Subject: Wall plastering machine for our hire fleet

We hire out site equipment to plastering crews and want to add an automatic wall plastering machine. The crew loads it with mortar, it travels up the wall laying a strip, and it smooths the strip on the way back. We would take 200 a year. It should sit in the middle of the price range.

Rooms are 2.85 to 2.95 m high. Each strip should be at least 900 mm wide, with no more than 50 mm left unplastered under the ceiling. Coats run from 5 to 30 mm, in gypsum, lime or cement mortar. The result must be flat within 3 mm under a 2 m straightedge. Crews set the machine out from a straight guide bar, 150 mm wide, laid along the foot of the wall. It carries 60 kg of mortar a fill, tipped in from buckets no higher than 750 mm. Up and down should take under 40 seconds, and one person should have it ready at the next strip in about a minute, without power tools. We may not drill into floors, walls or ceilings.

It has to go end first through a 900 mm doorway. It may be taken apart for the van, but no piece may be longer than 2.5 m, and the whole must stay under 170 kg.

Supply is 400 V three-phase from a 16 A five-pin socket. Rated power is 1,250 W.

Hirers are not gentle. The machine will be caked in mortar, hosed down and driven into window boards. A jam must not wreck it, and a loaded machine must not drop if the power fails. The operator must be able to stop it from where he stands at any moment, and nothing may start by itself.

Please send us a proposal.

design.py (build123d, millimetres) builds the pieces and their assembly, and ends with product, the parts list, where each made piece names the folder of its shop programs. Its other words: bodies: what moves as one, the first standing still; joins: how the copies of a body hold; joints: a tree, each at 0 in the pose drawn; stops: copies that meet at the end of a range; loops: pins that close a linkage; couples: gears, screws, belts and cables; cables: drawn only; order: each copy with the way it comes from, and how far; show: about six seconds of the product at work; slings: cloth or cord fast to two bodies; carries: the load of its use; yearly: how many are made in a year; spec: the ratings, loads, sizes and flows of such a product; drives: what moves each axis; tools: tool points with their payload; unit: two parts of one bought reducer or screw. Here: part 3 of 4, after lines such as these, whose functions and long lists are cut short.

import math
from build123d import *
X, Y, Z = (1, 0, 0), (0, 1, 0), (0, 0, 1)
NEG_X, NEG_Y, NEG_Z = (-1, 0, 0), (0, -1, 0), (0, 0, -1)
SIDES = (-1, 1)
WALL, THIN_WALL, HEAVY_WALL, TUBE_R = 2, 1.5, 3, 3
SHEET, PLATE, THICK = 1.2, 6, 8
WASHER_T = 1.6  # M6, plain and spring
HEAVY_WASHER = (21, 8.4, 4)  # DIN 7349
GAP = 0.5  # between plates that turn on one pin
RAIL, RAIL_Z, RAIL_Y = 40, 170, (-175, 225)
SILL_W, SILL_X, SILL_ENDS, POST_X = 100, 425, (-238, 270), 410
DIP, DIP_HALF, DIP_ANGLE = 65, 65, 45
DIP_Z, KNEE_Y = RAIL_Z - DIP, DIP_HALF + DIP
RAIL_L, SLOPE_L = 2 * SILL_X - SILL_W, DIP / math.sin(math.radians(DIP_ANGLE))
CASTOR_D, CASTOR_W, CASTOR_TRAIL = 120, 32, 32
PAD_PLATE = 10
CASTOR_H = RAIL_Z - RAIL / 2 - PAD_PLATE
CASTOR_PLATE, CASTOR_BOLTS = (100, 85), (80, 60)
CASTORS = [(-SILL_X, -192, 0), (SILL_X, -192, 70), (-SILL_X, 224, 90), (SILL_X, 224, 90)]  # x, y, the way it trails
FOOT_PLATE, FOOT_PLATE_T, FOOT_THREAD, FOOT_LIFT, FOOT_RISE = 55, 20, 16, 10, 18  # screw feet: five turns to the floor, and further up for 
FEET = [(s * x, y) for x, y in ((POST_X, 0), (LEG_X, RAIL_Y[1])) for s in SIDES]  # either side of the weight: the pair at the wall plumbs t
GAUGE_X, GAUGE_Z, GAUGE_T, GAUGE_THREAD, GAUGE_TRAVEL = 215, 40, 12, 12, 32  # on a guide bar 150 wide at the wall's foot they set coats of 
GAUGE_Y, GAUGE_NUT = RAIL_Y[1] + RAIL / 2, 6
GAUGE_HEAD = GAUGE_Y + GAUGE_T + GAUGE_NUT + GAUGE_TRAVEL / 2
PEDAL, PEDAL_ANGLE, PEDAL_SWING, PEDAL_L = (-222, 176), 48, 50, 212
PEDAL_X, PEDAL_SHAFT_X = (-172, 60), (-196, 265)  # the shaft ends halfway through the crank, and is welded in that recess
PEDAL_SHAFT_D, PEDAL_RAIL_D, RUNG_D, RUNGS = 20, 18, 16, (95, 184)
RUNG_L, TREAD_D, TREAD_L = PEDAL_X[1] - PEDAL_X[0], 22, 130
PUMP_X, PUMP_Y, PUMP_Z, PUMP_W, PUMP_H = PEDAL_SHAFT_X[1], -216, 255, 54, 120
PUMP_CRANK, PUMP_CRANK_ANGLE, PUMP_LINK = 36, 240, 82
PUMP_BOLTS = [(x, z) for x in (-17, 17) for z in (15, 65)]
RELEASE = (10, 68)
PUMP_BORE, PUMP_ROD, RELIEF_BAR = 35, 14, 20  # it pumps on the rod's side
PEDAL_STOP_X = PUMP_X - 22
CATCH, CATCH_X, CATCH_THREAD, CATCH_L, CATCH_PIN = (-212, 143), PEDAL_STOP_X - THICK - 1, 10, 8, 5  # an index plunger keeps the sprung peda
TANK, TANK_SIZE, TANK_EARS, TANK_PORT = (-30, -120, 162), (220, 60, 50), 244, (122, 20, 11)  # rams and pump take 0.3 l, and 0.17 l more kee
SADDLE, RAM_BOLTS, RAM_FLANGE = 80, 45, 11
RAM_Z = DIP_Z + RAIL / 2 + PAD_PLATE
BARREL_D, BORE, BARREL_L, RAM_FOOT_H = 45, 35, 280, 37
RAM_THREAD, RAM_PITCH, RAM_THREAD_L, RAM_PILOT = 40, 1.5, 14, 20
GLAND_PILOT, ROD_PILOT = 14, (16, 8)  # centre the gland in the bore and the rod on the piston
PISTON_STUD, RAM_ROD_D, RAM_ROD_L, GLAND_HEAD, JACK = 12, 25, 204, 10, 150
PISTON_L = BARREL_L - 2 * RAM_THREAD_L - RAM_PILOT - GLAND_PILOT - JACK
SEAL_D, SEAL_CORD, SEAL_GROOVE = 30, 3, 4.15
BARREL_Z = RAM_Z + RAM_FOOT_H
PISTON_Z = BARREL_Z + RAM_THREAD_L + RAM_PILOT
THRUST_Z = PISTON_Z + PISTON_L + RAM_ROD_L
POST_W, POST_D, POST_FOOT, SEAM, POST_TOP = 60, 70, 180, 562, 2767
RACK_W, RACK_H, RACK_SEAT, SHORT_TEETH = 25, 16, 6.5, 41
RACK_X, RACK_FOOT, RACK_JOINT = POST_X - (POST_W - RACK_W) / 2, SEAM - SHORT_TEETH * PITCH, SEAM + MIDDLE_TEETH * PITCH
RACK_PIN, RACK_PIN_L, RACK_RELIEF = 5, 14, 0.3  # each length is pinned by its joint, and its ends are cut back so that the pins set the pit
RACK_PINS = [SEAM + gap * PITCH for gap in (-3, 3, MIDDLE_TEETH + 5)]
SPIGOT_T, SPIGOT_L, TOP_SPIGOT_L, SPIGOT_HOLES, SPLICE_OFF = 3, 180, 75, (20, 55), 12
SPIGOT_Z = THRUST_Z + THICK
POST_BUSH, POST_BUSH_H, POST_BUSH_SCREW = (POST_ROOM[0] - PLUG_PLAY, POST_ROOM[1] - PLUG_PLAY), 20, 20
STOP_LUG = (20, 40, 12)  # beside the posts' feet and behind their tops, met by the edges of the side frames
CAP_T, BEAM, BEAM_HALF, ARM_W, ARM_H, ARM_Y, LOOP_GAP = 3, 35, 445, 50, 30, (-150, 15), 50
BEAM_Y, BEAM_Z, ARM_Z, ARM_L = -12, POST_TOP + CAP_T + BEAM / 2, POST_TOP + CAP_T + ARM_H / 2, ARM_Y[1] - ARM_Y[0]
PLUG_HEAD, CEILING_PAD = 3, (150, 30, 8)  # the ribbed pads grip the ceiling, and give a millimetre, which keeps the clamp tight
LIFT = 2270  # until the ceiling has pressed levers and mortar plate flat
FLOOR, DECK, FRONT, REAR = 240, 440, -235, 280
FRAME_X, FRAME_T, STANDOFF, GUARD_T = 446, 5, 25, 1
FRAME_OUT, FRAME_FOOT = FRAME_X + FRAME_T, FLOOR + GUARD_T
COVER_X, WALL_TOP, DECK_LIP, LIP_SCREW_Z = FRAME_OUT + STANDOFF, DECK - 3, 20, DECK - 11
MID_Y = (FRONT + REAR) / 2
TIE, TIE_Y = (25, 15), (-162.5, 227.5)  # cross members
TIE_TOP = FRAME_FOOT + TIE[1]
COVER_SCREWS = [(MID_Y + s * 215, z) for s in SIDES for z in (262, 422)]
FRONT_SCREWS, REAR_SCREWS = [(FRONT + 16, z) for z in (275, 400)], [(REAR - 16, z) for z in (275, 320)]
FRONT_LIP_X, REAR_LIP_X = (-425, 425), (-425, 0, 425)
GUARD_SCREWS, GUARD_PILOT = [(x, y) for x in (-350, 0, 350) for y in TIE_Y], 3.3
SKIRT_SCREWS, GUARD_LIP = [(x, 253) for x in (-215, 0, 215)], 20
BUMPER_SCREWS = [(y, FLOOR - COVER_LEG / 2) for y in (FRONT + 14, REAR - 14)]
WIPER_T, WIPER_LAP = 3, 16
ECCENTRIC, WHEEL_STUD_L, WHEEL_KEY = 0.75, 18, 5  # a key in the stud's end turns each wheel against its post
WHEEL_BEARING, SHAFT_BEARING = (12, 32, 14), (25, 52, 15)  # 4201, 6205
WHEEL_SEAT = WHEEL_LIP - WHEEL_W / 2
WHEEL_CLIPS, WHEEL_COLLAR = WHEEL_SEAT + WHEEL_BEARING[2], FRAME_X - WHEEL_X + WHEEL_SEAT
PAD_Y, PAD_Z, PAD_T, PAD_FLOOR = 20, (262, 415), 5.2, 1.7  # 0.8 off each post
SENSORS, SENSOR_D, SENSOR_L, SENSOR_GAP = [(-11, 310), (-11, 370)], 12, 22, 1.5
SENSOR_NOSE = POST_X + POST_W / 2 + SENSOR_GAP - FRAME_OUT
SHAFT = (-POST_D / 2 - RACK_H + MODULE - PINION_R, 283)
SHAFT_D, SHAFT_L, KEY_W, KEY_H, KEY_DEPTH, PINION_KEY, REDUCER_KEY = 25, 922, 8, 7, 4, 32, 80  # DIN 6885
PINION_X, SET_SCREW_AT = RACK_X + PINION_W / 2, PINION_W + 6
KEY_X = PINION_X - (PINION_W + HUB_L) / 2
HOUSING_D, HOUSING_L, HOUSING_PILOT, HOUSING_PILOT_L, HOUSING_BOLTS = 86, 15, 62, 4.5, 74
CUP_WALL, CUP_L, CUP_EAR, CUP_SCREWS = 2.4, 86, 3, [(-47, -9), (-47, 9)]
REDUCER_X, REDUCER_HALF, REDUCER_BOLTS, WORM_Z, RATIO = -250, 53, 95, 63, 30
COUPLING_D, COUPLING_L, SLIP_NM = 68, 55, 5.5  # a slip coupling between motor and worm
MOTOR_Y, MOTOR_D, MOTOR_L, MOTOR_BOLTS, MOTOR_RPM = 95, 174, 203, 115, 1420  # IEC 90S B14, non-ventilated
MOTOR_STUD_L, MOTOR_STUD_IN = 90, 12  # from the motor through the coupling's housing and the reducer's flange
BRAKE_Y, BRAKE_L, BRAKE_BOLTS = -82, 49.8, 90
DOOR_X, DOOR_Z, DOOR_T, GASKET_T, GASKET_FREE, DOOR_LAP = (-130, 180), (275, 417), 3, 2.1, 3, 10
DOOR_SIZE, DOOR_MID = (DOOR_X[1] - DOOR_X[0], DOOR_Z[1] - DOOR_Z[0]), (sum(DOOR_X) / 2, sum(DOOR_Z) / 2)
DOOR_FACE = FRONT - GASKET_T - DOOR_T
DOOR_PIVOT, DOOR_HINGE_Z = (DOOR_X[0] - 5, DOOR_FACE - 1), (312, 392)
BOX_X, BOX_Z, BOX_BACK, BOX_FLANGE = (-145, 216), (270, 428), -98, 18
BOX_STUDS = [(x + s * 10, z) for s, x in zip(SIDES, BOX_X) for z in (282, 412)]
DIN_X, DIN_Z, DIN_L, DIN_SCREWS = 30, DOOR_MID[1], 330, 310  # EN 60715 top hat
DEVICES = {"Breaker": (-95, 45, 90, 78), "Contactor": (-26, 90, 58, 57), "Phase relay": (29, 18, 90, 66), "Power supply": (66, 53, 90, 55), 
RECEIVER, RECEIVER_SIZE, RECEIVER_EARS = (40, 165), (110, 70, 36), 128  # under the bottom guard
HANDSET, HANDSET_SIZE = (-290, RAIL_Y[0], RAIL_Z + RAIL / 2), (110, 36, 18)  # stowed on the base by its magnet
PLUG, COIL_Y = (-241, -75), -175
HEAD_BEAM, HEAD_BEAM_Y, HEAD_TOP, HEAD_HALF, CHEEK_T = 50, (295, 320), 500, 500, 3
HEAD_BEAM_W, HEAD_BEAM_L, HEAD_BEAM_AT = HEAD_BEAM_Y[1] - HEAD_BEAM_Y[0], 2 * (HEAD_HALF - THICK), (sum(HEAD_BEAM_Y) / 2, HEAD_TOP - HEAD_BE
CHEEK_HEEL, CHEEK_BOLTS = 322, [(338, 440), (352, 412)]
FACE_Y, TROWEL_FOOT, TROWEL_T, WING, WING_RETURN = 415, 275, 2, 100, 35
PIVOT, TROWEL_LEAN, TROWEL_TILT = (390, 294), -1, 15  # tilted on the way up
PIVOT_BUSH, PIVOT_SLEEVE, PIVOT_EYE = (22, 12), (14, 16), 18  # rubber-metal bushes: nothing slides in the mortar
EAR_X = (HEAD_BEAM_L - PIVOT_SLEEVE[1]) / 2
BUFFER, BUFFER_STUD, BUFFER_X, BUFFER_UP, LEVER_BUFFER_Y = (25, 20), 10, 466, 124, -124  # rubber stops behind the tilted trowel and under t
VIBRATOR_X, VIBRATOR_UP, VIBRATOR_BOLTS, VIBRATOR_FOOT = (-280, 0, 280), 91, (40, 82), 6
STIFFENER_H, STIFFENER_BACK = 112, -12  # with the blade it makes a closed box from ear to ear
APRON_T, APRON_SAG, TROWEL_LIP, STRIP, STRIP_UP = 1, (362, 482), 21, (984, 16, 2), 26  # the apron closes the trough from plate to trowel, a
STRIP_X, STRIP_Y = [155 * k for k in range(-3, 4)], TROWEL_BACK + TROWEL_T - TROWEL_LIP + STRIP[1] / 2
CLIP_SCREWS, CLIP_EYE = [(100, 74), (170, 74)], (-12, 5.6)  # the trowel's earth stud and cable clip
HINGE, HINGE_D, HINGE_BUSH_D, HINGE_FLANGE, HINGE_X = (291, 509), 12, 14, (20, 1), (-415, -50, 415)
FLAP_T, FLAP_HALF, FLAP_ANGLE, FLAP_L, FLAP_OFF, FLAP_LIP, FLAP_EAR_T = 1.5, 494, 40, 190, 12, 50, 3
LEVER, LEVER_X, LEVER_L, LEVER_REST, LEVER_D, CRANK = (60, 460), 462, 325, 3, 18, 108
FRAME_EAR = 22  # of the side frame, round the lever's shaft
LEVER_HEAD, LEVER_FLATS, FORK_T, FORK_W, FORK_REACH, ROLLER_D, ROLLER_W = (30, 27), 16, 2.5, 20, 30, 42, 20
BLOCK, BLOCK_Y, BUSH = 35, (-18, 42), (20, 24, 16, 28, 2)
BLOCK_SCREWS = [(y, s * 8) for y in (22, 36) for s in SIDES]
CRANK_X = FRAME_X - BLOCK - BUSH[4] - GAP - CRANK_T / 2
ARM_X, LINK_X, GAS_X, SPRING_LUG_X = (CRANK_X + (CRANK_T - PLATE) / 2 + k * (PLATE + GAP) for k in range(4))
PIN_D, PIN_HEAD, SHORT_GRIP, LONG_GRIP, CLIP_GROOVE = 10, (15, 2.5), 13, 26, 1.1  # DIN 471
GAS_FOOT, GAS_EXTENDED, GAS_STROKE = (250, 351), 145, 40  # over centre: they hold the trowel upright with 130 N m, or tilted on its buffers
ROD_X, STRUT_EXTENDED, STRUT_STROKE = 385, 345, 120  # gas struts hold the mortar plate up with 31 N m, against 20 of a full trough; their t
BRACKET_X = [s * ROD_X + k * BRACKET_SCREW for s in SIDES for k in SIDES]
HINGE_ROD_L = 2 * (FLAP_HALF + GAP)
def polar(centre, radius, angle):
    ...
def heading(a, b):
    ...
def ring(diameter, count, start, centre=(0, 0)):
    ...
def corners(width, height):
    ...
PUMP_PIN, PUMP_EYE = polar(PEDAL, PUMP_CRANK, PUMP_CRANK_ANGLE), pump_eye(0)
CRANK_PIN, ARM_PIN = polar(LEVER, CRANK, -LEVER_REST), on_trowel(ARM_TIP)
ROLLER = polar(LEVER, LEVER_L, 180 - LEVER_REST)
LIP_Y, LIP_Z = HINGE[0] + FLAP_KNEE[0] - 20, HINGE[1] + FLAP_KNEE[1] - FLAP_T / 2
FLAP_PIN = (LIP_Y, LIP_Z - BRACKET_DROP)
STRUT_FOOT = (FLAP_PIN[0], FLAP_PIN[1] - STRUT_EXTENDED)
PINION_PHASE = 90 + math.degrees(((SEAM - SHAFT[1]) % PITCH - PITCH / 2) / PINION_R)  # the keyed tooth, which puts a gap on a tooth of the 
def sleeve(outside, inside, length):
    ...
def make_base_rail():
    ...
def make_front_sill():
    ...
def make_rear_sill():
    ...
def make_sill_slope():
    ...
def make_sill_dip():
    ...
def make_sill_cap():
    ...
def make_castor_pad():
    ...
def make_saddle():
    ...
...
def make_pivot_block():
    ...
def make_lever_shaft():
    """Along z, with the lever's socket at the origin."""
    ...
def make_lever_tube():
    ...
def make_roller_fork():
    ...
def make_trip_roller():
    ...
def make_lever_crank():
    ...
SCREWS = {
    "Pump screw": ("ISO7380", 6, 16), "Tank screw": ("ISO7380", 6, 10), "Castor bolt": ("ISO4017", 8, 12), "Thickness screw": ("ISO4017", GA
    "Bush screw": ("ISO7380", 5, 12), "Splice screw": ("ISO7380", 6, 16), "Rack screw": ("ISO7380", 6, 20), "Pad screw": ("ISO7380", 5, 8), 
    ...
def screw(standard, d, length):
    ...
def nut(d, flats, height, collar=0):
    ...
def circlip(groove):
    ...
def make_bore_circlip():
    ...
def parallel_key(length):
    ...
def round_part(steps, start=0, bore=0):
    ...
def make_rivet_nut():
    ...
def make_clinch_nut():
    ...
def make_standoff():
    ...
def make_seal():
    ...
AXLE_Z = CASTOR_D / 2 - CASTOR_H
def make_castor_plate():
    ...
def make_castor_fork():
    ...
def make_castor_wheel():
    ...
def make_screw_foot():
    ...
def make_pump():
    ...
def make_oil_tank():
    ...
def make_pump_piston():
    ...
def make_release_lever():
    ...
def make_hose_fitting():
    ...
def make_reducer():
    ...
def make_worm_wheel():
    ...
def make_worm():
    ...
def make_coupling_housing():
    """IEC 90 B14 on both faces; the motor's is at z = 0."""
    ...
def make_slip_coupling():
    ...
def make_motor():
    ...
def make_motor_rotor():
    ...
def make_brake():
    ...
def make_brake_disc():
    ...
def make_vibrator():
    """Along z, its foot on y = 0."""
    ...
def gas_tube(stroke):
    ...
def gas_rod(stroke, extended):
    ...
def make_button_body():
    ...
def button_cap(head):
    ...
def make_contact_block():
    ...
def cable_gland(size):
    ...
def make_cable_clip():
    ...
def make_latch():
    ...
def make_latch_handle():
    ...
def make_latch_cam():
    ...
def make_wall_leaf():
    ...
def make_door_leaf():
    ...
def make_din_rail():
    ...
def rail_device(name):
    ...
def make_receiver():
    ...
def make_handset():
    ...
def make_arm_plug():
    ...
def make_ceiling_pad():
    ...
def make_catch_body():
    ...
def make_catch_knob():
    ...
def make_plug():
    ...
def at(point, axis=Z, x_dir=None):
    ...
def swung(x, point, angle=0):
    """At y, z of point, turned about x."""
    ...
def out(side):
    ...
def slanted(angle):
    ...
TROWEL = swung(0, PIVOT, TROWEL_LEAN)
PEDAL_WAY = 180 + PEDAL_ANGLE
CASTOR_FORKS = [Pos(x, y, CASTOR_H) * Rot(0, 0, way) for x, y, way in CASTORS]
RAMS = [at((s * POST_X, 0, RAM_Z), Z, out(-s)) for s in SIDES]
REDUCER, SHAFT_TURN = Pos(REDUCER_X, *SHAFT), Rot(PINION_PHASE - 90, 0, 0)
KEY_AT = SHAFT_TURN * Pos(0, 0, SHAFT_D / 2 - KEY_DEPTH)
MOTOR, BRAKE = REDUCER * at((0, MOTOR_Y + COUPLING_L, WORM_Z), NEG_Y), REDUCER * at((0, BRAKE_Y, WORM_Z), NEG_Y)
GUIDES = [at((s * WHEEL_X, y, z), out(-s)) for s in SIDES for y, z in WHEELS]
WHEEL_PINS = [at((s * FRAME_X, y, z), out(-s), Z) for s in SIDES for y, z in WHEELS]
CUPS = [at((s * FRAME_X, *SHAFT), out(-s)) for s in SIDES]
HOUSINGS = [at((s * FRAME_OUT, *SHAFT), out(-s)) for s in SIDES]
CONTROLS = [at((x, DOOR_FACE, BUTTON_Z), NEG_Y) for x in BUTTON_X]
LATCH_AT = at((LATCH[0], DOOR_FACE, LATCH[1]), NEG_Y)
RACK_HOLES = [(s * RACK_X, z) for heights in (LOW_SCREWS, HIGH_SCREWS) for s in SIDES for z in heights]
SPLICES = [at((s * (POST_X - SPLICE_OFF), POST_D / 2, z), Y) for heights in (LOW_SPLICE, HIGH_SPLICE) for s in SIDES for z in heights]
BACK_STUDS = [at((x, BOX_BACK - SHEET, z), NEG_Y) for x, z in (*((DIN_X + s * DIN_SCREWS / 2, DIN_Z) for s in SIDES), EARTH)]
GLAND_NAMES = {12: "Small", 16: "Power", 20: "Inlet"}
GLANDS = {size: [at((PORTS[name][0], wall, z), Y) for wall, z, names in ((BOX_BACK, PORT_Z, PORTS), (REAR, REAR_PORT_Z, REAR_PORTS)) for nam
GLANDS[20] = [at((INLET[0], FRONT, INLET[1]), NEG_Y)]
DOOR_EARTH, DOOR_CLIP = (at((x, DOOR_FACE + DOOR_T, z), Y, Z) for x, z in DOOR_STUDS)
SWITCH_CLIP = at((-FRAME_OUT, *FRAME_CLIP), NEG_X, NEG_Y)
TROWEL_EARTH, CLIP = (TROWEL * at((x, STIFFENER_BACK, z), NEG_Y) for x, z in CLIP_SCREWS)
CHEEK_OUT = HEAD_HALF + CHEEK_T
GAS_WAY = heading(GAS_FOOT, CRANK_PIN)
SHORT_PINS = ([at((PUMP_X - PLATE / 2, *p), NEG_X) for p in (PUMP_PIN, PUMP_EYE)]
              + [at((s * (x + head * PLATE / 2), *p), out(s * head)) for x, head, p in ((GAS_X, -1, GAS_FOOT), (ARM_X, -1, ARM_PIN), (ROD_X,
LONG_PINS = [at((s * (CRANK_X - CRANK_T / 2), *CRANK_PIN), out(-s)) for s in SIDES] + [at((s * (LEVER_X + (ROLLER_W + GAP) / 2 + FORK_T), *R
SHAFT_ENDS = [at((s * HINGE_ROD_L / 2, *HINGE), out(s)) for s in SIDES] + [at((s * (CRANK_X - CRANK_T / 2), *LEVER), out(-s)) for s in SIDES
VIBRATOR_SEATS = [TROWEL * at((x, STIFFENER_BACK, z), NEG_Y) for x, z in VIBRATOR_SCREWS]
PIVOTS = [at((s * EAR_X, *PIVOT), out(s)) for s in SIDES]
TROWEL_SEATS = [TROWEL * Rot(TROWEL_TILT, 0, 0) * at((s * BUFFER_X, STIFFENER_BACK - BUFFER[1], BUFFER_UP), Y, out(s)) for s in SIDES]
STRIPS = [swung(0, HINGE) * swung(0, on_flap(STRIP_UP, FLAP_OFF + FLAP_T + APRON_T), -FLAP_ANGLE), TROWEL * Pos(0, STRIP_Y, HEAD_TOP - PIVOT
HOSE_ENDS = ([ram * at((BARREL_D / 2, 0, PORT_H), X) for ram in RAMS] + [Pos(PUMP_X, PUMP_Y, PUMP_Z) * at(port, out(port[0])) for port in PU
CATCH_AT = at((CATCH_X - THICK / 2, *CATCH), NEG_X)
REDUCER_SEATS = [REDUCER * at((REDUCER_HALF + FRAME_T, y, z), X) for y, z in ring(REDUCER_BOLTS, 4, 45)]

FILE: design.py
RECEIVER_HOLES = [Pos(RECEIVER[0] + s * RECEIVER_EARS / 2, RECEIVER[1], FLOOR) for s in SIDES]
ARMS_X = (-BEAM_HALF - ARM_W / 2, BEAM_HALF + ARM_W / 2, BEAM_HALF + 1.5 * ARM_W + LOOP_GAP)

PLACES = {
    "Base rail": [at((-RAIL_L / 2, y, RAIL_Z), X) for y in RAIL_Y],
    "Front sill": [at((s * SILL_X, SILL_ENDS[0], RAIL_Z), Y, NEG_X) for s in SIDES],
    "Rear sill": [at((s * SILL_X, SILL_ENDS[1], RAIL_Z), NEG_Y) for s in SIDES],
    "Sill slope": [at((s * SILL_X, e * KNEE_Y, RAIL_Z), (0, -e, -1), out(e)) for s in SIDES for e in SIDES],
    "Sill dip": [at((s * SILL_X, -s * DIP_HALF, DIP_Z), (0, s, 0), out(-s)) for s in SIDES],
    "Sill cap": [at((s * SILL_X, y, RAIL_Z), (0, e, 0)) for s in SIDES for e, y in zip(SIDES, SILL_ENDS)],
    "Castor pad": [Pos(x, y, CASTOR_H) for x, y, _ in CASTORS],
    "Saddle": [at((s * POST_X, 0, RAM_Z - PAD_PLATE), Z, out(s)) for s in SIDES],
    "Foot leg": [Pos(x, y, DIP_Z - RAIL / 2) for x, y in FEET[2:]],
    "Foot plate": [Pos(x, y, DIP_Z - RAIL / 2 - FOOT_PLATE_T) for x, y in FEET],
    "Gauge bracket": [at((s * GAUGE_X, GAUGE_Y, GAUGE_Z), Y, NEG_X) for s in SIDES],
    "Pump bracket": [Pos(PUMP_X, PUMP_Y + PUMP_W / 2, PUMP_Z)],
    "Pump gusset": [Pos(PUMP_X + s * 16, PUMP_Y + PUMP_W / 2 + THICK, RAIL_Z + RAIL / 2) for s in SIDES],
    "Tank lug": [Pos(TANK) * Pos(s * TANK_EARS / 2, 0, -THICK) for s in SIDES],
    "Oil tank": [Pos(TANK)],
    "Tank screw": [Pos(TANK) * Pos(s * TANK_EARS / 2, 0, 2) for s in SIDES],
    "Pedal lug": [swung(x, PEDAL) for x in (PEDAL_X[0] - 16, PEDAL_X[1] + 13, PUMP_X - PLATE - GAP)],
    "Pedal shaft": [at((PEDAL_SHAFT_X[0], *PEDAL), X)],
    "Pedal rail": [at((x, *PEDAL), slanted(PEDAL_WAY)) for x in PEDAL_X],
    "Pedal rung": [at((PEDAL_X[0], *polar(PEDAL, r, PEDAL_WAY)), X, slanted(PEDAL_WAY)) for r in RUNGS],
    "Pedal tread": [at((sum(PEDAL_X) / 2 - TREAD_L / 2, *polar(PEDAL, RUNGS[0], PEDAL_WAY)), X)],
    "Pedal stop": [swung(PEDAL_STOP_X, PEDAL)],
    "Catch lug": [swung(CATCH_X, CATCH)],
    "Catch body": [CATCH_AT],
    "Catch knob": [CATCH_AT],

    "Pump crank": [swung(PUMP_X, PEDAL, PUMP_CRANK_ANGLE)],
    "Pump link": [swung(PUMP_X + PLATE + GAP, PUMP_PIN, heading(PUMP_PIN, PUMP_EYE))],
    "Pump": [Pos(PUMP_X, PUMP_Y, PUMP_Z)],
    "Pump piston": [swung(PUMP_X, PUMP_EYE)],
    "Release lever": [at((PUMP_X + RELEASE[0], PUMP_Y - PUMP_W / 2, PUMP_Z + RELEASE[1]), NEG_Y)],
    "Pump screw": [at((PUMP_X + x, PUMP_Y + PUMP_W / 2 + THICK, PUMP_Z + z), Y) for x, z in PUMP_BOLTS],
    "Castor plate": [Pos(x, y, CASTOR_H) for x, y, _ in CASTORS],
    "Castor fork": CASTOR_FORKS,
    "Castor wheel": [fork * at((CASTOR_TRAIL, 0, AXLE_Z), Y) for fork in CASTOR_FORKS],
    "Castor bolt": [at((x + u, y + v, CASTOR_H - 3), NEG_Z) for x, y, _ in CASTORS for u, v in corners(*CASTOR_BOLTS)],
    "Screw foot": [Pos(x, y, FOOT_LIFT + 35) for x, y in FEET],
    "Thickness screw": [at((s * GAUGE_X, GAUGE_HEAD, GAUGE_Z), Y) for s in SIDES],
    "Thickness stop": [at((s * GAUGE_X, GAUGE_Y - GAUGE_TRAVEL / 2, GAUGE_Z), NEG_Y) for s in SIDES],
    "Thickness nut": [at((s * GAUGE_X, GAUGE_Y + GAUGE_T, GAUGE_Z), Y) for s in SIDES],
    "Ram foot": RAMS,
    "Ram screw": [ram * Pos(u, v, RAM_FLANGE) for ram in RAMS for u, v in corners(RAM_BOLTS, RAM_BOLTS)],
    "Hose fitting": HOSE_ENDS,
    "Ram barrel": [Pos(s * POST_X, 0, BARREL_Z) for s in SIDES],
    "Ram piston": [Pos(s * POST_X, 0, PISTON_Z) for s in SIDES],
    "Ram seal": [Pos(s * POST_X, 0, PISTON_Z + z) for z in (-4 - SEAL_GROOVE / 2, 8 + SEAL_GROOVE / 2) for s in SIDES],
    "Ram rod": [Pos(s * POST_X, 0, PISTON_Z + PISTON_L) for s in SIDES],
    "Ram gland": [at((s * POST_X, 0, BARREL_Z + BARREL_L), NEG_Z) for s in SIDES],
    "Thrust plate": [Pos(s * POST_X, 0, THRUST_Z) for s in SIDES],
    "Rod screw": [Pos(s * POST_X, 0, SPIGOT_Z) for s in SIDES],
    "Post spigot": [Pos(-POST_X, 0, SPIGOT_Z), at((POST_X, 0, SPIGOT_Z + SPIGOT_L), NEG_Z, NEG_X)],
    "Top spigot": [Pos(-POST_X, 0, POST_TOP - TOP_SPIGOT_L), at((POST_X, 0, POST_TOP), NEG_Z, NEG_X)],
    "Left lower post": [Pos(-POST_X, 0, POST_FOOT)],
    "Right lower post": [Pos(POST_X, 0, POST_FOOT)],
    "Left upper post": [Pos(-POST_X, 0, SEAM)],
    "Right upper post": [Pos(POST_X, 0, SEAM)],
    "Post bush": [Pos(s * POST_X, 0, POST_FOOT) for s in SIDES],
    "Bush screw": [at((s * POST_X + e * POST_BUSH_SCREW, POST_D / 2, POST_FOOT + POST_BUSH_H / 2), Y) for s in SIDES for e in SIDES],
    "Splice nut": [splice * Pos(0, 0, -WALL) for splice in SPLICES],
    "Splice screw": SPLICES,
    "Stop lug": [at((s * (POST_X + POST_W / 2), 0, FRAME_FOOT - STOP_LUG[1] / 2), out(s)) for s in SIDES]
                + [at((s * (FRAME_OUT - STOP_LUG[1] / 2), POST_D / 2, LEVER[1] + FRAME_EAR + LIFT + STOP_LUG[0] / 2), Y, Z) for s in SIDES],
    "Short rack": [Pos(s * RACK_X, -POST_D / 2, RACK_FOOT) for s in SIDES],
    "Middle rack": [Pos(s * RACK_X, -POST_D / 2, SEAM) for s in SIDES],
    "Top rack": [Pos(s * RACK_X, -POST_D / 2, RACK_JOINT) for s in SIDES],
    "Rivet nut": [at((x, -POST_D / 2, z), NEG_Y) for x, z in RACK_HOLES],
    "Rack screw": [at((x, -POST_D / 2 - RACK_SEAT, z), NEG_Y) for x, z in RACK_HOLES],
    "Rack pin": [at((s * RACK_X, 5 - POST_D / 2, z), NEG_Y) for z in RACK_PINS for s in SIDES],
    "Post cap": [Pos(s * POST_X, 0, POST_TOP) for s in SIDES],
    "Top beam": [at((-BEAM_HALF, BEAM_Y, BEAM_Z), X)],
    "Ceiling arm": [at((x, ARM_Y[0], ARM_Z), Y) for x in ARMS_X],
    "Arm plug": [at((x, y, ARM_Z), (0, e, 0)) for e, y in zip(SIDES, ARM_Y) for x in ARMS_X],
    "Ceiling pad": [Pos(s * (BEAM_HALF - CEILING_PAD[0] / 2 - 5), BEAM_Y, BEAM_Z + BEAM / 2) for s in SIDES],
    "Loop bar": [at((BEAM_HALF + ARM_W, y - e * ARM_H / 2, ARM_Z), X) for e, y in zip(SIDES, ARM_Y)],
    "Side frame": [Pos(s * (FRAME_X + FRAME_T / 2), 0, FLOOR) for s in SIDES],
    "Cross member": [at((-FRAME_X, y, TIE_TOP - TIE[1] / 2), X) for y in TIE_Y],
    "Reducer plate": [Pos(REDUCER_X + REDUCER_HALF, *SHAFT)],
    "Spring lug": [swung(s * SPRING_LUG_X, GAS_FOOT) for s in SIDES],
    "Strut lug": [swung(s * (ROD_X - PLATE - GAP), STRUT_FOOT) for s in SIDES],
    "Trowel seat": TROWEL_SEATS,
    "Lever seat": [at((s * LEVER_X, LEVER_BUFFER_Y, DECK - SHEET), Z, out(s)) for s in SIDES],
    "Buffer": TROWEL_SEATS + [Pos(s * LEVER_X, LEVER_BUFFER_Y, DECK) for s in SIDES],
    "Head beam": [at((-HEAD_BEAM_L / 2, *HEAD_BEAM_AT), X)],
    "Beam end": [swung(s * (HEAD_HALF - THICK / 2), HEAD_BEAM_AT) for s in SIDES],
    "Hinge lug": [swung(x, HINGE) for x in HINGE_X],
    "Hinge bush": [at((x - math.copysign(THICK / 2, x), *HINGE), out(-math.copysign(1, x))) for x in HINGE_X],
    "Guide wheel": GUIDES,
    "Wheel bearing inner": [guide * Pos(0, 0, WHEEL_SEAT) for guide in GUIDES],
    "Wheel bearing outer": [guide * Pos(0, 0, WHEEL_SEAT) for guide in GUIDES],
    "Wheel pin": WHEEL_PINS,
    "Bore circlip": [guide * Pos(0, 0, WHEEL_CLIPS) for guide in GUIDES],
    "Wheel circlip": [guide * Pos(0, 0, WHEEL_CLIPS) for guide in GUIDES],
    "Wheel nut": [stud * at((ECCENTRIC, 0, -FRAME_T), NEG_Z) for stud in WHEEL_PINS],
    "Side pad": [at((s * FRAME_X, PAD_Y, z), out(-s)) for s in SIDES for z in PAD_Z],
    "Pad screw": [at((s * (FRAME_X - PAD_FLOOR), PAD_Y, z), out(-s)) for s in SIDES for z in PAD_Z],
    "Limit switch": [at((-FRAME_OUT, y, z), NEG_X) for y, z in SENSORS],
    "Switch nut": [at((-FRAME_OUT, y, z), NEG_X) for y, z in SENSORS],
    "Cross shaft": [Pos(0, *SHAFT) * SHAFT_TURN],
    "Pinion": [at((s * PINION_X, *SHAFT), out(-s), slanted(PINION_PHASE)) for s in SIDES],
    "Pinion key": [Pos(s * KEY_X, *SHAFT) * KEY_AT for s in SIDES],
    "Reducer key": [REDUCER * KEY_AT],
    "Set screw": [Pos(s * (PINION_X - SET_SCREW_AT), *SHAFT) * KEY_AT * Pos(0, 0, KEY_H + 6) for s in SIDES],
    "Pinion guard": CUPS,
    "Cup screw": [cup * Pos(u, v, CUP_EAR) for cup in CUPS for u, v in CUP_SCREWS],
    "Shaft spacer": [at((s * PINION_X, *SHAFT), out(s)) for s in SIDES],
    "Bearing housing": HOUSINGS,
    "Shaft bearing inner": [housing * Pos(0, 0, HOUSING_PILOT_L - SHAFT_BEARING[2]) for housing in HOUSINGS],
    "Shaft bearing outer": [housing * Pos(0, 0, HOUSING_PILOT_L - SHAFT_BEARING[2]) for housing in HOUSINGS],
    "Housing screw": [housing * at((u, v, -HOUSING_L), NEG_Z) for housing in HOUSINGS for u, v in ring(HOUSING_BOLTS, 4, 45)],
    "Reducer": [REDUCER],
    "Worm wheel": [REDUCER * SHAFT_TURN],
    "Worm": [REDUCER * at((0, 0, WORM_Z), Y)],
    "Reducer washer": REDUCER_SEATS,
    "Reducer screw": [seat * Pos(0, 0, HEAVY_WASHER[2]) for seat in REDUCER_SEATS],
    "Motor": [MOTOR],
    "Motor rotor": [MOTOR],
    "Coupling housing": [MOTOR],
    "Slip coupling": [MOTOR],
    "Motor stud": [MOTOR * Pos(u, v, MOTOR_STUD_L - MOTOR_STUD_IN) for u, v in ring(MOTOR_BOLTS, 4, 45)],
    "Motor nut": [MOTOR * Pos(u, v, COUPLING_L + 10) for u, v in ring(MOTOR_BOLTS, 4, 45)],
    "Brake": [BRAKE],
    "Brake disc": [BRAKE],
    "Brake screw": [BRAKE * Pos(u, v, BRAKE_L) for u, v in ring(BRAKE_BOLTS, 3, 90)],
    "Deck": [Pos(0, 0, DECK)],
    "Post wiper": [at((s * POST_X, 0, DECK - SHEET - WIPER_T), Z, out(s)) for s in SIDES],
    "Front wall": [Pos(0, FRONT, FLOOR)],
    "Rear wall": [Pos(0, REAR, FLOOR)],
    "Side cover": [at((s * COVER_X, MID_Y, FLOOR), Z, out(s)) for s in SIDES],
    "Corner bumper": [at((s * COVER_X, y, z), Z, out(s)) for s in SIDES for y, z in BUMPER_SCREWS],
    "Bumper screw": [at((s * (COVER_X + SHEET), y, z), out(s)) for s in SIDES for y, z in BUMPER_SCREWS],
    "Bottom guard": [Pos(0, 0, FLOOR)],
    "Guard screw": [at((x, y, FLOOR), NEG_Z) for x, y in GUARD_SCREWS],
    "Receiver": [Pos(*RECEIVER, FLOOR)],
    "Receiver screw": [hole * at((0, 0, -3), NEG_Z) for hole in RECEIVER_HOLES],
    "Receiver nut": [hole * Pos(0, 0, GUARD_T) for hole in RECEIVER_HOLES],
    "Handset": [Pos(HANDSET)],
    "Standoff": [at((s * FRAME_OUT, y, z), out(s)) for s in SIDES for y, z in COVER_SCREWS],
    "Cover screw": [at((s * (COVER_X + SHEET), y, z), out(s)) for s in SIDES for y, z in COVER_SCREWS],
    "Wall screw": [at((s * (FRAME_OUT + SHEET), y, z), out(s)) for s in SIDES for y, z in FRONT_SCREWS + REAR_SCREWS] + [at((x, FRONT, z), NEG_Y) for x, z in SKIRT_SCREWS],
    "Deck screw": [at((x, FRONT - SHEET, LIP_SCREW_Z), NEG_Y) for x in FRONT_LIP_X] + [at((x, REAR + SHEET, LIP_SCREW_Z), Y) for x in REAR_LIP_X],
    "Clinch nut": [at((x, FRONT + SHEET, LIP_SCREW_Z), Y) for x in FRONT_LIP_X] + [at((x, REAR - SHEET, LIP_SCREW_Z), NEG_Y) for x in REAR_LIP_X]
                  + [TROWEL * at((x, STIFFENER_BACK + TROWEL_T, z), Y) for x, z in CLIP_SCREWS] + [at((x, FRONT + SHEET + GUARD_T, z), Y) for x, z in SKIRT_SCREWS],
    "Control box": [Pos(0, BOX_BACK, FLOOR)],
    "Box end": [at((sum(BOX_X) / 2, BOX_BACK, z - s * SHEET), (0, 0, s), out(s)) for s, z in zip(SIDES, BOX_Z)],
    "Box stud": [at((x, FRONT, z), Y) for x, z in BOX_STUDS],
    "Box nut": [at((x, FRONT + 2 * SHEET, z), Y) for x, z in BOX_STUDS],
    "Device rail": [Pos(DIN_X, BOX_BACK - SHEET, DIN_Z)],
    "Earth lug": [BACK_STUDS[-1], DOOR_EARTH, TROWEL_EARTH],
    "Panel stud": [DOOR_EARTH, DOOR_CLIP, *BACK_STUDS],
    "Panel nut": [stud * Pos(0, 0, 1) for stud in (DOOR_EARTH, DOOR_CLIP, *BACK_STUDS)],
    "Latch keeper": [Pos(DOOR_X[1] - DOOR_LAP, FRONT + SHEET, sum(BOX_Z) / 2)],
    **{name: [Pos(x, BOX_BACK - SHEET, DIN_Z)] for name, (x, *_) in DEVICES.items()},
    "Door": [Pos(0, DOOR_FACE, FLOOR)],
    "Door gasket": [Pos(DOOR_MID[0], FRONT, DOOR_MID[1])],
    "Wall leaf": [Pos(*DOOR_PIVOT, z) for z in DOOR_HINGE_Z],
    "Door leaf": [Pos(*DOOR_PIVOT, z) for z in DOOR_HINGE_Z],
    "Latch": [LATCH_AT],
    "Latch nut": [LATCH_AT * at((0, 0, -DOOR_T), NEG_Z)],
    "Latch handle": [LATCH_AT],
    "Latch cam": [LATCH_AT],
    "Power lamp": CONTROLS[:1],
    "Button body": CONTROLS[1:4],
    "Vibrator button": CONTROLS[1:2],
    "Down button": CONTROLS[2:3],
    "Up button": CONTROLS[3:4],
    "Stop body": CONTROLS[4:],
    "Stop button": CONTROLS[4:],
    "Lamp nut": [CONTROLS[0] * at((0, 0, -DOOR_T), NEG_Z)],
    "Button contacts": [control * Pos(0, 0, -DOOR_T) for control in CONTROLS[1:4]],
    "Stop contacts": [CONTROLS[4] * Pos(0, 0, -DOOR_T)],
    **{f"{name} gland": GLANDS[size] for size, name in GLAND_NAMES.items()},
    **{f"{name} gland nut": [gland * at((0, 0, -SHEET), NEG_Z) for gland in GLANDS[size]] for size, name in GLAND_NAMES.items()},
    "Mains plug": [Pos(*PLUG, DECK)],
    "Left cheek": [swung(-CHEEK_OUT, PIVOT)],
    "Wing cheek": [swung(HEAD_HALF, PIVOT)],
    "Cheek screw": [at((s * CHEEK_OUT, y, z), out(s)) for s in SIDES for y, z in CHEEK_BOLTS],
    "Trowel": [TROWEL],
    "Trowel stiffener": [TROWEL],
    "Trowel arm": [TROWEL * Pos(s * ARM_X, 0, 0) for s in SIDES],
    "Trowel ear": [TROWEL * Pos(s * EAR_X, 0, 0) for s in SIDES],
    "Pivot bush": [pivot * Pos(0, 0, -PIVOT_BUSH[1] / 2) for pivot in PIVOTS],
    "Pivot sleeve": [pivot * Pos(0, 0, -PIVOT_SLEEVE[1] / 2) for pivot in PIVOTS],
    "Pivot bolt": [at((s * CHEEK_OUT, *PIVOT), out(s)) for s in SIDES],
    "Pivot nut": [pivot * at((0, 0, -PIVOT_SLEEVE[1] / 2), NEG_Z) for pivot in PIVOTS],
    "Vibrator": [TROWEL * at((x, STIFFENER_BACK, VIBRATOR_UP), X, NEG_Z) for x in VIBRATOR_X],
    "Vibrator nut": VIBRATOR_SEATS,
    "Vibrator lock": [seat * Pos(0, 0, VIBRATOR_FOOT) for seat in VIBRATOR_SEATS],
    "Vibrator screw": [seat * Pos(0, 0, VIBRATOR_FOOT + WASHER_T) for seat in VIBRATOR_SEATS],
    "Cable clip": [CLIP, SWITCH_CLIP, DOOR_CLIP],
    "Clip screw": [place * Pos(0, 0, 1) for place in (TROWEL_EARTH, CLIP, SWITCH_CLIP)],
    "Apron": [swung(0, HINGE)],
    "Apron strip": STRIPS,
    "Strip screw": [strip * Pos(x, 0, STRIP[2]) for strip in STRIPS for x in STRIP_X],
    "Strip nut": [strip * at((x, 0, -APRON_T - sheet), NEG_Z) for strip, sheet in zip(STRIPS, (FLAP_T, TROWEL_T)) for x in STRIP_X],
    "Mortar plate": [swung(0, HINGE)],
    "Plate ear": [swung(x - math.copysign((THICK + FLAP_EAR_T) / 2 + HINGE_FLANGE[1] + GAP, x), HINGE) for x in HINGE_X],
    "Hinge rod": [at((-HINGE_ROD_L / 2, *HINGE), X)],
    "End washer": SHAFT_ENDS,
    "End lock": [end * Pos(0, 0, WASHER_T) for end in SHAFT_ENDS],
    "End screw": [end * Pos(0, 0, 2 * WASHER_T) for end in SHAFT_ENDS],
    "Rod bracket": [at((s * ROD_X, LIP_Y, LIP_Z), Z, out(e)) for s in SIDES for e in SIDES],
    "Bracket screw": [Pos(x, LIP_Y, LIP_Z + FLAP_T) for x in BRACKET_X],
    "Bracket nut": [at((x, LIP_Y, LIP_Z - FORK_T), NEG_Z) for x in BRACKET_X],
    "Strut tube": [swung(s * ROD_X, STRUT_FOOT, 90) for s in SIDES],
    "Strut rod": [swung(s * ROD_X, FLAP_PIN, 90) for s in SIDES],
    "Trowel link": [swung(s * LINK_X, CRANK_PIN, heading(CRANK_PIN, ARM_PIN)) for s in SIDES],
    "Gas spring tube": [swung(s * GAS_X, GAS_FOOT, GAS_WAY) for s in SIDES],
    "Gas spring rod": [swung(s * GAS_X, CRANK_PIN, GAS_WAY) for s in SIDES],
    "Pivot block": [swung(s * (FRAME_X - BLOCK / 2), LEVER) for s in SIDES],
    "Block screw": [at((s * FRAME_OUT, LEVER[0] + y, LEVER[1] + z), out(s)) for y, z in BLOCK_SCREWS for s in SIDES],
    "Lever bush": [at((s * (FRAME_X - BLOCK / 2) + e * BLOCK / 2, *LEVER), out(e)) for s in SIDES for e in SIDES],
    "Lever shaft": [at((s * LEVER_X, *LEVER), out(s), slanted(180 - LEVER_REST)) for s in SIDES],
    "Lever tube": [at((s * LEVER_X, *LEVER), slanted(180 - LEVER_REST)) for s in SIDES],
    "Roller fork": [swung(s * LEVER_X, ROLLER, -LEVER_REST) for s in SIDES],
    "Trip roller": [at((s * LEVER_X, *ROLLER), X) for s in SIDES],
    "Lever crank": [swung(s * CRANK_X, LEVER, -LEVER_REST) for s in SIDES],
    "Short pin": SHORT_PINS,
    "Long pin": LONG_PINS,
    "Pin circlip": [pin * Pos(0, 0, -grip - CLIP_GROOVE) for pins, grip in ((SHORT_PINS, SHORT_GRIP), (LONG_PINS, LONG_GRIP)) for pin in pins],
}


def copies(name, piece):
    return [place * piece for place in PLACES[name]]


if __name__ == "__main__":
    assembly = Compound(children=[
        *copies("Base rail", make_base_rail()),  # Base rail
        *copies("Front sill", make_front_sill()),  # Front sill
        *copies("Rear sill", make_rear_sill()),  # Rear sill
        *copies("Sill slope", make_sill_slope()),  # Sill slope
        *copies("Sill dip", make_sill_dip()),  # Sill dip
        *copies("Sill cap", make_sill_cap()),  # Sill cap
        *copies("Castor pad", make_castor_pad()),  # Castor pad
        *copies("Saddle", make_saddle()),  # Saddle
        *copies("Foot leg", make_foot_leg()),  # Foot leg
        *copies("Foot plate", make_foot_plate()),  # Foot plate
        *copies("Gauge bracket", make_gauge_bracket()),  # Gauge bracket
        *copies("Pump bracket", make_pump_bracket()),  # Pump bracket
        *copies("Pump gusset", make_pump_gusset()),  # Pump gusset
        *copies("Tank lug", make_tank_lug()),  # Tank lug
        *copies("Oil tank", make_oil_tank()),  # Oil tank
        *copies("Tank screw", screw(*SCREWS["Tank screw"])),  # Tank screw
        *copies("Pedal lug", make_pedal_lug()),  # Pedal lug
        *copies("Pedal shaft", make_pedal_shaft()),  # Pedal shaft
        *copies("Pedal rail", make_pedal_rail()),  # Pedal rail
        *copies("Pedal rung", make_pedal_rung()),  # Pedal rung
        *copies("Pedal tread", make_pedal_tread()),  # Pedal tread
        *copies("Pedal stop", make_pedal_stop()),  # Pedal stop
        *copies("Catch lug", make_catch_lug()),  # Catch lug
        *copies("Catch body", make_catch_body()),  # Catch body
        *copies("Catch knob", make_catch_knob()),  # Catch knob
        *copies("Pump crank", make_pump_crank()),  # Pump crank
        *copies("Pump link", make_pump_link()),  # Pump link
        *copies("Pump", make_pump()),  # Pump
        *copies("Pump piston", make_pump_piston()),  # Pump piston
        *copies("Release lever", make_release_lever()),  # Release lever
        *copies("Pump screw", screw(*SCREWS["Pump screw"])),  # Pump screw
        *copies("Castor plate", make_castor_plate()),  # Castor plate
        *copies("Castor fork", make_castor_fork()),  # Castor fork
        *copies("Castor wheel", make_castor_wheel()),  # Castor wheel
        *copies("Castor bolt", screw(*SCREWS["Castor bolt"])),  # Castor bolt
        *copies("Screw foot", make_screw_foot()),  # Screw foot
        *copies("Thickness screw", screw(*SCREWS["Thickness screw"])),  # Thickness screw
        *copies("Thickness nut", nut(GAUGE_THREAD, 18, GAUGE_NUT)),  # Thickness nut
        *copies("Thickness stop", nut(GAUGE_THREAD, 18, 10.8, 3.6)),  # Thickness stop
        *copies("Ram foot", make_ram_foot()),  # Ram foot
        *copies("Ram screw", screw(*SCREWS["Ram screw"])),  # Ram screw
        *copies("Hose fitting", make_hose_fitting()),  # Hose fitting
        *copies("Ram barrel", make_ram_barrel()),  # Ram barrel
        *copies("Ram piston", make_ram_piston()),  # Ram piston
        *copies("Ram seal", make_seal()),  # Ram seal
        *copies("Ram rod", make_ram_rod()),  # Ram rod
        *copies("Ram gland", make_ram_gland()),  # Ram gland
        *copies("Thrust plate", make_thrust_plate()),  # Thrust plate
        *copies("Rod screw", screw(*SCREWS["Rod screw"])),  # Rod screw
        *copies("Post spigot", make_post_spigot()),  # Post spigot
        *copies("Top spigot", make_top_spigot()),  # Top spigot
        *copies("Left lower post", make_left_lower_post()),  # Left lower post
        *copies("Right lower post", make_right_lower_post()),  # Right lower post
        *copies("Left upper post", make_left_upper_post()),  # Left upper post
        *copies("Right upper post", make_right_upper_post()),  # Right upper post
        *copies("Post bush", make_post_bush()),  # Post bush
        *copies("Bush screw", screw(*SCREWS["Bush screw"])),  # Bush screw
        *copies("Splice nut", make_rivet_nut()),  # Splice nut
        *copies("Splice screw", screw(*SCREWS["Splice screw"])),  # Splice screw
        *copies("Stop lug", make_stop_lug()),  # Stop lug
        *copies("Short rack", make_short_rack()),  # Short rack
        *copies("Middle rack", make_middle_rack()),  # Middle rack
        *copies("Top rack", make_top_rack()),  # Top rack
        *copies("Rivet nut", make_rivet_nut()),  # Rivet nut
        *copies("Rack screw", screw(*SCREWS["Rack screw"])),  # Rack screw
        *copies("Rack pin", round_part([(RACK_PIN, RACK_PIN_L, 0.4, 0.4)], bore=3)),  # Rack pin
        *copies("Post cap", make_post_cap()),  # Post cap
        *copies("Top beam", make_top_beam()),  # Top beam
        *copies("Ceiling arm", make_ceiling_arm()),  # Ceiling arm
        *copies("Arm plug", make_arm_plug()),  # Arm plug
        *copies("Ceiling pad", make_ceiling_pad()),  # Ceiling pad
        *copies("Loop bar", make_loop_bar()),  # Loop bar

        *copies("Side frame", make_side_frame()),  # Side frame
        *copies("Cross member", make_cross_member()),  # Cross member
        *copies("Reducer plate", make_reducer_plate()),  # Reducer plate
        *copies("Spring lug", make_spring_lug()),  # Spring lug
        *copies("Strut lug", make_strut_lug()),  # Strut lug
        *copies("Trowel seat", make_trowel_seat()),  # Trowel seat
        *copies("Lever seat", make_lever_seat()),  # Lever seat
        *copies("Buffer", round_part([(6, BUFFER_STUD, 0.6, 0), BUFFER], -BUFFER_STUD)),  # Buffer
        *copies("Head beam", make_head_beam()),  # Head beam
        *copies("Beam end", make_beam_end()),  # Beam end
        *copies("Hinge lug", make_hinge_lug()),  # Hinge lug
        *copies("Hinge bush", round_part([(HINGE_BUSH_D + 0.06, THICK, 0.4, 0), HINGE_FLANGE], -THICK, HINGE_D + 0.1)),  # Hinge bush
        *copies("Guide wheel", make_guide_wheel()),  # Guide wheel
        *copies("Wheel bearing inner", sleeve(18.46, WHEEL_BEARING[0], WHEEL_BEARING[2])),  # Wheel bearing inner
        *copies("Wheel bearing outer", sleeve(WHEEL_BEARING[1], 18.5, WHEEL_BEARING[2])),  # Wheel bearing outer
        *copies("Wheel pin", make_wheel_pin()),  # Wheel pin
        *copies("Bore circlip", make_bore_circlip()),  # Bore circlip
        *copies("Wheel circlip", circlip(11.5)),  # Wheel circlip
        *copies("Wheel nut", nut(10, 16, 8.4, 3)),  # Wheel nut
        *copies("Side pad", make_side_pad()),  # Side pad
        *copies("Pad screw", screw(*SCREWS["Pad screw"])),  # Pad screw
        *copies("Limit switch", round_part([(SENSOR_D, SENSOR_L, 0.5, 0.5)], SENSOR_NOSE)),  # Limit switch
        *copies("Switch nut", nut(SENSOR_D, 17, 4)),  # Switch nut
        *copies("Cross shaft", make_cross_shaft()),  # Cross shaft
        *copies("Pinion", make_pinion()),  # Pinion
        *copies("Pinion key", parallel_key(PINION_KEY)),  # Pinion key
        *copies("Reducer key", parallel_key(REDUCER_KEY)),  # Reducer key
        *copies("Set screw", round_part([(6, 6, 1, 0.5)], -6)),  # Set screw
        *copies("Pinion guard", make_pinion_guard()),  # Pinion guard
        *copies("Cup screw", screw(*SCREWS["Cup screw"])),  # Cup screw
        *copies("Shaft spacer", make_shaft_spacer()),  # Shaft spacer
        *copies("Bearing housing", make_bearing_housing()),  # Bearing housing
        *copies("Shaft bearing inner", sleeve(33.6, SHAFT_BEARING[0], SHAFT_BEARING[2])),  # Shaft bearing inner
        *copies("Shaft bearing outer", sleeve(SHAFT_BEARING[1], 33.7, SHAFT_BEARING[2])),  # Shaft bearing outer
        *copies("Housing screw", screw(*SCREWS["Housing screw"])),  # Housing screw
        *copies("Reducer", make_reducer()),  # Reducer
        *copies("Worm wheel", make_worm_wheel()),  # Worm wheel
        *copies("Worm", make_worm()),  # Worm
        *copies("Reducer washer", sleeve(*HEAVY_WASHER)),  # Reducer washer
        *copies("Reducer screw", screw(*SCREWS["Reducer screw"])),  # Reducer screw
        *copies("Motor", make_motor()),  # Motor
        *copies("Motor rotor", make_motor_rotor()),  # Motor rotor
        *copies("Coupling housing", make_coupling_housing()),  # Coupling housing
        *copies("Slip coupling", make_slip_coupling()),  # Slip coupling
        *copies("Motor stud", round_part([(8, MOTOR_STUD_L, 0.6, 0.6)], -MOTOR_STUD_L)),  # Motor stud
        *copies("Motor nut", nut(8, 13, 6.8, 2.4)),  # Motor nut
        *copies("Brake", make_brake()),  # Brake
        *copies("Brake disc", make_brake_disc()),  # Brake disc
        *copies("Brake screw", screw(*SCREWS["Brake screw"])),  # Brake screw
        *copies("Deck", make_deck()),  # Deck
        *copies("Post wiper", make_post_wiper()),  # Post wiper
        *copies("Front wall", make_front_wall()),  # Front wall
        *copies("Rear wall", make_rear_wall()),  # Rear wall
        *copies("Side cover", make_side_cover()),  # Side cover
        *copies("Corner bumper", make_corner_bumper()),  # Corner bumper
        *copies("Bumper screw", screw(*SCREWS["Bumper screw"])),  # Bumper screw
        *copies("Bottom guard", make_bottom_guard()),  # Bottom guard
        *copies("Guard screw", round_part([(4.2, 9.5, 1, 0), (8, 3.1, 0, 1.2)], -9.5)),  # Guard screw
        *copies("Receiver", make_receiver()),  # Receiver
        *copies("Receiver screw", screw(*SCREWS["Receiver screw"])),  # Receiver screw
        *copies("Receiver nut", nut(5, 8, 4.7, 1.5)),  # Receiver nut
        *copies("Handset", make_handset()),  # Handset
        *copies("Standoff", make_standoff()),  # Standoff
        *copies("Cover screw", screw(*SCREWS["Cover screw"])),  # Cover screw
        *copies("Wall screw", screw(*SCREWS["Wall screw"])),  # Wall screw
        *copies("Deck screw", screw(*SCREWS["Deck screw"])),  # Deck screw
        *copies("Clinch nut", make_clinch_nut()),  # Clinch nut
        *copies("Control box", make_control_box()),  # Control box
        *copies("Box end", make_box_end()),  # Box end
        *copies("Box stud", round_part([(4, 8, 0, 0.5)])),  # Box stud
        *copies("Box nut", nut(4, 7, 3.2)),  # Box nut
        *copies("Device rail", make_din_rail()),  # Device rail
        *copies("Earth lug", sleeve(11, 5.3, 1)),  # Earth lug
        *copies("Panel stud", round_part([(5, 10, 0, 0.5)])),  # Panel stud
        *copies("Panel nut", nut(5, 8, 4.7, 1.5)),  # Panel nut
        *copies("Latch keeper", make_latch_keeper()),  # Latch keeper
        *copies("Breaker", rail_device("Breaker")),  # Breaker
        *copies("Contactor", rail_device("Contactor")),  # Contactor
        *copies("Phase relay", rail_device("Phase relay")),  # Phase relay
        *copies("Relay", rail_device("Relay")),  # Relay
        *copies("Power supply", rail_device("Power supply")),  # Power supply
        *copies("Terminals", rail_device("Terminals")),  # Terminals
        *copies("Door", make_door()),  # Door
        *copies("Door gasket", make_door_gasket()),  # Door gasket
        *copies("Wall leaf", make_wall_leaf()),  # Wall leaf
        *copies("Door leaf", make_door_leaf()),  # Door leaf
        *copies("Latch", make_latch()),  # Latch
        *copies("Latch nut", nut(16, 19, 3)),  # Latch nut
        *copies("Latch handle", make_latch_handle()),  # Latch handle
        *copies("Latch cam", make_latch_cam()),  # Latch cam
        *copies("Power lamp", round_part([(22, 50), (29, 5), (25, 9, 0, 3)], -50)),  # Power lamp
        *copies("Button body", make_button_body()),  # Button body
        *copies("Vibrator button", button_cap([(22.5, 8, 0, 1)])),  # Vibrator button
        *copies("Down button", button_cap([(22.5, 8, 0, 1)])),  # Down button
        *copies("Up button", button_cap([(22.5, 8, 0, 1)])),  # Up button
        *copies("Stop body", make_button_body()),  # Stop body
        *copies("Stop button", button_cap([(22.5, 14), (32, 12, 1, 4)])),  # Stop button
        *copies("Lamp nut", sleeve(29, 22, 5)),  # Lamp nut
        *copies("Button contacts", make_contact_block()),  # Button contacts
        *copies("Stop contacts", make_contact_block()),  # Stop contacts
        *copies("Inlet gland", cable_gland(20)),  # Inlet gland
        *copies("Inlet gland nut", nut(20, 26, 6)),  # Inlet gland nut
        *copies("Power gland", cable_gland(16)),  # Power gland
        *copies("Power gland nut", nut(16, 22, 5)),  # Power gland nut
        *copies("Small gland", cable_gland(12)),  # Small gland
        *copies("Small gland nut", nut(12, 17, 5)),  # Small gland nut
        *copies("Mains plug", make_plug()),  # Mains plug
        *copies("Left cheek", make_left_cheek()),  # Left cheek
        *copies("Wing cheek", make_wing_cheek()),  # Wing cheek
        *copies("Cheek screw", screw(*SCREWS["Cheek screw"])),  # Cheek screw
        *copies("Trowel", make_trowel()),  # Trowel
        *copies("Trowel stiffener", make_trowel_stiffener()),  # Trowel stiffener
        *copies("Trowel arm", make_trowel_arm()),  # Trowel arm
        *copies("Trowel ear", make_trowel_ear()),  # Trowel ear
        *copies("Pivot bush", round_part([(PIVOT_BUSH[0] + 0.05, PIVOT_BUSH[1], 0.4, 0.4)], bore=PIVOT_SLEEVE[0] + 0.05)),  # Pivot bush
        *copies("Pivot sleeve", sleeve(PIVOT_SLEEVE[0], PIN_D + 0.1, PIVOT_SLEEVE[1])),  # Pivot sleeve
        *copies("Pivot bolt", screw(*SCREWS["Pivot bolt"])),  # Pivot bolt
        *copies("Pivot nut", nut(10, 16, 8.4, 3)),  # Pivot nut
        *copies("Vibrator", make_vibrator()),  # Vibrator
        *copies("Vibrator nut", make_rivet_nut()),  # Vibrator nut
        *copies("Vibrator lock", sleeve(11.8, 6.1, WASHER_T)),  # Vibrator lock
        *copies("Vibrator screw", screw(*SCREWS["Vibrator screw"])),  # Vibrator screw
        *copies("Cable clip", make_cable_clip()),  # Cable clip
        *copies("Clip screw", screw(*SCREWS["Clip screw"])),  # Clip screw
        *copies("Apron", make_apron()),  # Apron
        *copies("Apron strip", make_apron_strip()),  # Apron strip
        *copies("Strip screw", screw(*SCREWS["Strip screw"])),  # Strip screw
        *copies("Strip nut", make_clinch_nut()),  # Strip nut
        *copies("Mortar plate", make_mortar_plate()),  # Mortar plate
        *copies("Plate ear", make_plate_ear()),  # Plate ear
        *copies("Hinge rod", make_hinge_rod()),  # Hinge rod
        *copies("End washer", sleeve(18, 6.4, 1.6)),  # End washer
        *copies("End lock", sleeve(11.8, 6.1, WASHER_T)),  # End lock
        *copies("End screw", screw(*SCREWS["End screw"])),  # End screw
        *copies("Rod bracket", make_rod_bracket()),  # Rod bracket
        *copies("Bracket screw", screw(*SCREWS["Bracket screw"])),  # Bracket screw
        *copies("Bracket nut", nut(5, 8, 4.7, 1.5)),  # Bracket nut
        *copies("Strut tube", gas_tube(STRUT_STROKE)),  # Strut tube
        *copies("Strut rod", gas_rod(STRUT_STROKE, STRUT_EXTENDED)),  # Strut rod
        *copies("Trowel link", make_trowel_link()),  # Trowel link
        *copies("Gas spring tube", gas_tube(GAS_STROKE)),  # Gas spring tube
        *copies("Gas spring rod", gas_rod(GAS_STROKE, GAS_EXTENDED)),  # Gas spring rod
        *copies("Pivot block", make_pivot_block()),  # Pivot block
        *copies("Block screw", screw(*SCREWS["Block screw"])),  # Block screw
        *copies("Lever bush", round_part([(BUSH[1] + 0.05, BUSH[2] - BUSH[4], 0.4, 0), BUSH[3:]], BUSH[4] - BUSH[2], BUSH[0])),  # Lever bush
        *copies("Lever shaft", make_lever_shaft()),  # Lever shaft
        *copies("Lever tube", make_lever_tube()),  # Lever tube
        *copies("Roller fork", make_roller_fork()),  # Roller fork
        *copies("Trip roller", make_trip_roller()),  # Trip roller
        *copies("Lever crank", make_lever_crank()),  # Lever crank
        *copies("Short pin", make_short_pin()),  # Short pin
        *copies("Long pin", make_long_pin()),  # Long pin
        *copies("Pin circlip", circlip(9.6)),  # Pin circlip
    ])


# ---------------------------------------------------------------- the product

def every(*names):
    return [f"{name}-{k + 1}" for name in names for k in range(len(PLACES[name]))]


def some(name, *numbers):
    return [f"{name}-{k}" for k in numbers]


def nth(number, *names):
    return [f"{name}-{number}" for name in names]


def made(material, finish, *names, **more):
    return {name: {"folder": name.lower().replace(" ", "_"), "material": material, "finish": finish, **more} for name in names}


def unit(name, material, finish, grams, *threads, **more):
    return {"bought": name, "material": material, "finish": finish, "grams": grams, **({"threads": list(threads)} if threads else {}), **more}


def thread(male, d, pitch, start, end):
    start, end = ((0, 0, p) if isinstance(p, (int, float)) else p for p in (start, end))
    return {"male": male, "d": d, "pitch": pitch, "from": start, "to": end}


STEEL, STAINLESS, ALUMINIUM, ACETAL = "mild steel S235", "stainless steel 304", "aluminium 6061-T6", "acetal (POM)"
CASTOR = "swivel castor, top plate 100 x 85, 120 x 32 polyurethane, 150 kg"
PUMP = f"hydraulic piston pump {PUMP_BORE} x 20 with return spring, check and release valves, relief valve set to {RELIEF_BAR} bar"
WORM_BOX = "worm gear reducer size 63, 30 to 1, 160 N m, wheel fixed on its hollow shaft 25, IEC 90 B14 input, double-ended worm"
COUPLING_NAME = f"friction slip coupling in a flange housing, IEC 90 B14 both sides, {COUPLING_L} long, bore and stub 24, set to {SLIP_NM} N m"
MOTOR_NAME = "three-phase motor, frame 90S B14 with side terminal box, 400 V 1100 W, 1420 rpm, IP55, non-ventilated (IC410), duty S3 40%"
BRAKE_NAME = "enclosed spring-applied brake, 8 N m, 24 V 25 W, bore 19"
GAS_SPRING = f"gas spring with 10 mm eyes 6/15, stroke {GAS_STROKE}, length {GAS_EXTENDED}, 400 N"
STRUT = f"gas spring with 10 mm eyes 6/15, stroke {STRUT_STROKE}, length {STRUT_EXTENDED}, 100 N"
PLUNGER = f"short indexing plunger M{CATCH_THREAD} x 1, thread {CATCH_L} long, pin {CATCH_PIN}, knob with lock-out"
DOUBLE_ROW = "double-row deep groove ball bearing 4201-2RS, {} x {} x {}, sealed, static rating 6.2 kN".format(*WHEEL_BEARING)
RUBBER_BUSH = "bonded rubber-metal pivot bush 10 x 22, tubes 16 and 12 long"
BUTTON = "industrial push button 22 mm, flush, 1 NO, 24 V"
STOP = "emergency stop button 22 mm, 32 mm head, twist release, 2 NC"
DOOR_LATCH, DOOR_HINGE = "quarter-turn cabinet latch 20 x 58, cam 42", "stainless weld-on cabinet hinge 26 x 30"
LAMP, SWITCH = "signal lamp 22 mm, LED, 24 V, red", "inductive proximity switch M12 x 1, 22 long, 24 V 200 mA, changeover, 4 mm on stainless, IP67"
GLAND = "nylon cable gland M{} x 1.5 with strain relief (EN 62444), sealing ring and locknut, IP68"

PIECES = {
    **made(STEEL, "black paint", "Base rail", "Front sill", "Rear sill", "Sill slope", "Sill dip", "Sill cap", "Castor pad", "Saddle", "Foot plate", "Gauge bracket", "Pump bracket", "Pump gusset", "Tank lug", "Pedal lug", "Pedal stop",
           "Foot leg", "Catch lug", "Pedal tread", "Pump crank", "Top spigot", "Post cap", "Top beam", "Ceiling arm", "Loop bar",
           "Cross member", "Reducer plate", "Spring lug", "Strut lug", "Trowel seat", "Lever seat", "Head beam", "Beam end"),
    **made("structural steel S355", "black paint", "Pedal shaft", "Pedal rail", "Pedal rung", "Side frame"),
    **made(STEEL, "zinc steel", "Post spigot", "Thrust plate", "Shaft spacer"),
    **made(STAINLESS, "stainless steel", "Left lower post", "Right lower post", "Left upper post", "Right upper post", "Stop lug"),
    **made("steel C45", "zinc steel", "Short rack", "Middle rack", "Top rack", "Wheel pin", "Short pin", "Long pin"),
    **made("steel C45", "blackened steel", "Pinion"),
    **made("steel C45", "zinc steel", "Cross shaft"),  # from bar sold ground to h6
    **made(STAINLESS, "stainless steel", "Deck", "Front wall", "Rear wall", "Side cover", "Control box", "Box end", "Door", "Latch keeper", "Hinge lug", "Left cheek", "Wing cheek", "Trowel", "Trowel stiffener", "Trowel arm",
           "Trowel ear", "Mortar plate", "Plate ear", "Hinge rod", "Rod bracket", "Apron strip", "Trowel link", "Pump link", "Lever shaft", "Lever tube", "Roller fork", "Lever crank"),
    **made(ALUMINIUM, "aluminium", "Bearing housing", "Pivot block"),
    **made("aluminium 5052-H32", "aluminium", "Bottom guard"),
    **made(ACETAL, "white plastic", "Guide wheel", "Side pad", "Trip roller", "Post bush", "Corner bumper"),
    **made("ASA", "black plastic", "Pinion guard"),
    **made("fabric", "black rubber", "Apron"),  # proofed tarpaulin canvas
    **made("rubber", "black rubber", "Post wiper"),
    **made("foam", "black rubber", "Door gasket"),
    **made(STEEL, "black paint", "Ram foot", threads=[thread(True, RAM_THREAD, RAM_PITCH, RAM_FOOT_H + 3, RAM_FOOT_H + RAM_THREAD_L)]),
    **made("structural steel S355", "zinc steel", "Ram barrel", threads=[thread(False, RAM_THREAD, RAM_PITCH, z, z + RAM_THREAD_L) for z in (0, BARREL_L - RAM_THREAD_L)]),
    **made(ALUMINIUM, "aluminium", "Ram piston", threads=[thread(True, PISTON_STUD, 1.75, PISTON_L + 11, PISTON_L + 25)]),
    **made("steel C45", "chrome", "Ram rod", threads=[thread(False, PISTON_STUD, 1.75, ROD_PILOT[1], ROD_PILOT[1] + 21)]),
    **made("phosphor bronze", "bronze", "Ram gland", threads=[thread(True, RAM_THREAD, RAM_PITCH, 3, RAM_THREAD_L)]),
    **{name: {"bought": f"{standard} M{d}x{length}", "finish": "zinc steel"} for name, (standard, d, length) in SCREWS.items()},
    **{name: {"bought": size} for name, size in {
        "Thickness nut": "ISO4035 M12", "Thickness stop": "ISO7040 M12", "Wheel nut": "ISO7040 M10", "Bracket nut": "ISO7040 M5", "Panel nut": "ISO7040 M5", "Set screw": "ISO4026 M6x6", "Guard screw": "TAPPING 4.2x9.5",
        "Pivot nut": "ISO7040 M10", "Receiver nut": "ISO7040 M5", "Motor stud": f"ROD M8x{MOTOR_STUD_L}", "Motor nut": "ISO7040 M8",
        "Box nut": "ISO4032 M4", "Shaft bearing inner": "BEARING 6205", "Shaft bearing outer": "BEARING 6205"}.items()},
    # Self-clinching parts of the grade that is sold for stainless sheet
    **{name: {"bought": size, "material": "hardened stainless steel A286", "finish": "stainless steel"} for name, size in {"Clinch nut": "CLINCH M5", "Strip nut": "CLINCH M5", "Box stud": "STUD M4x8"}.items()},
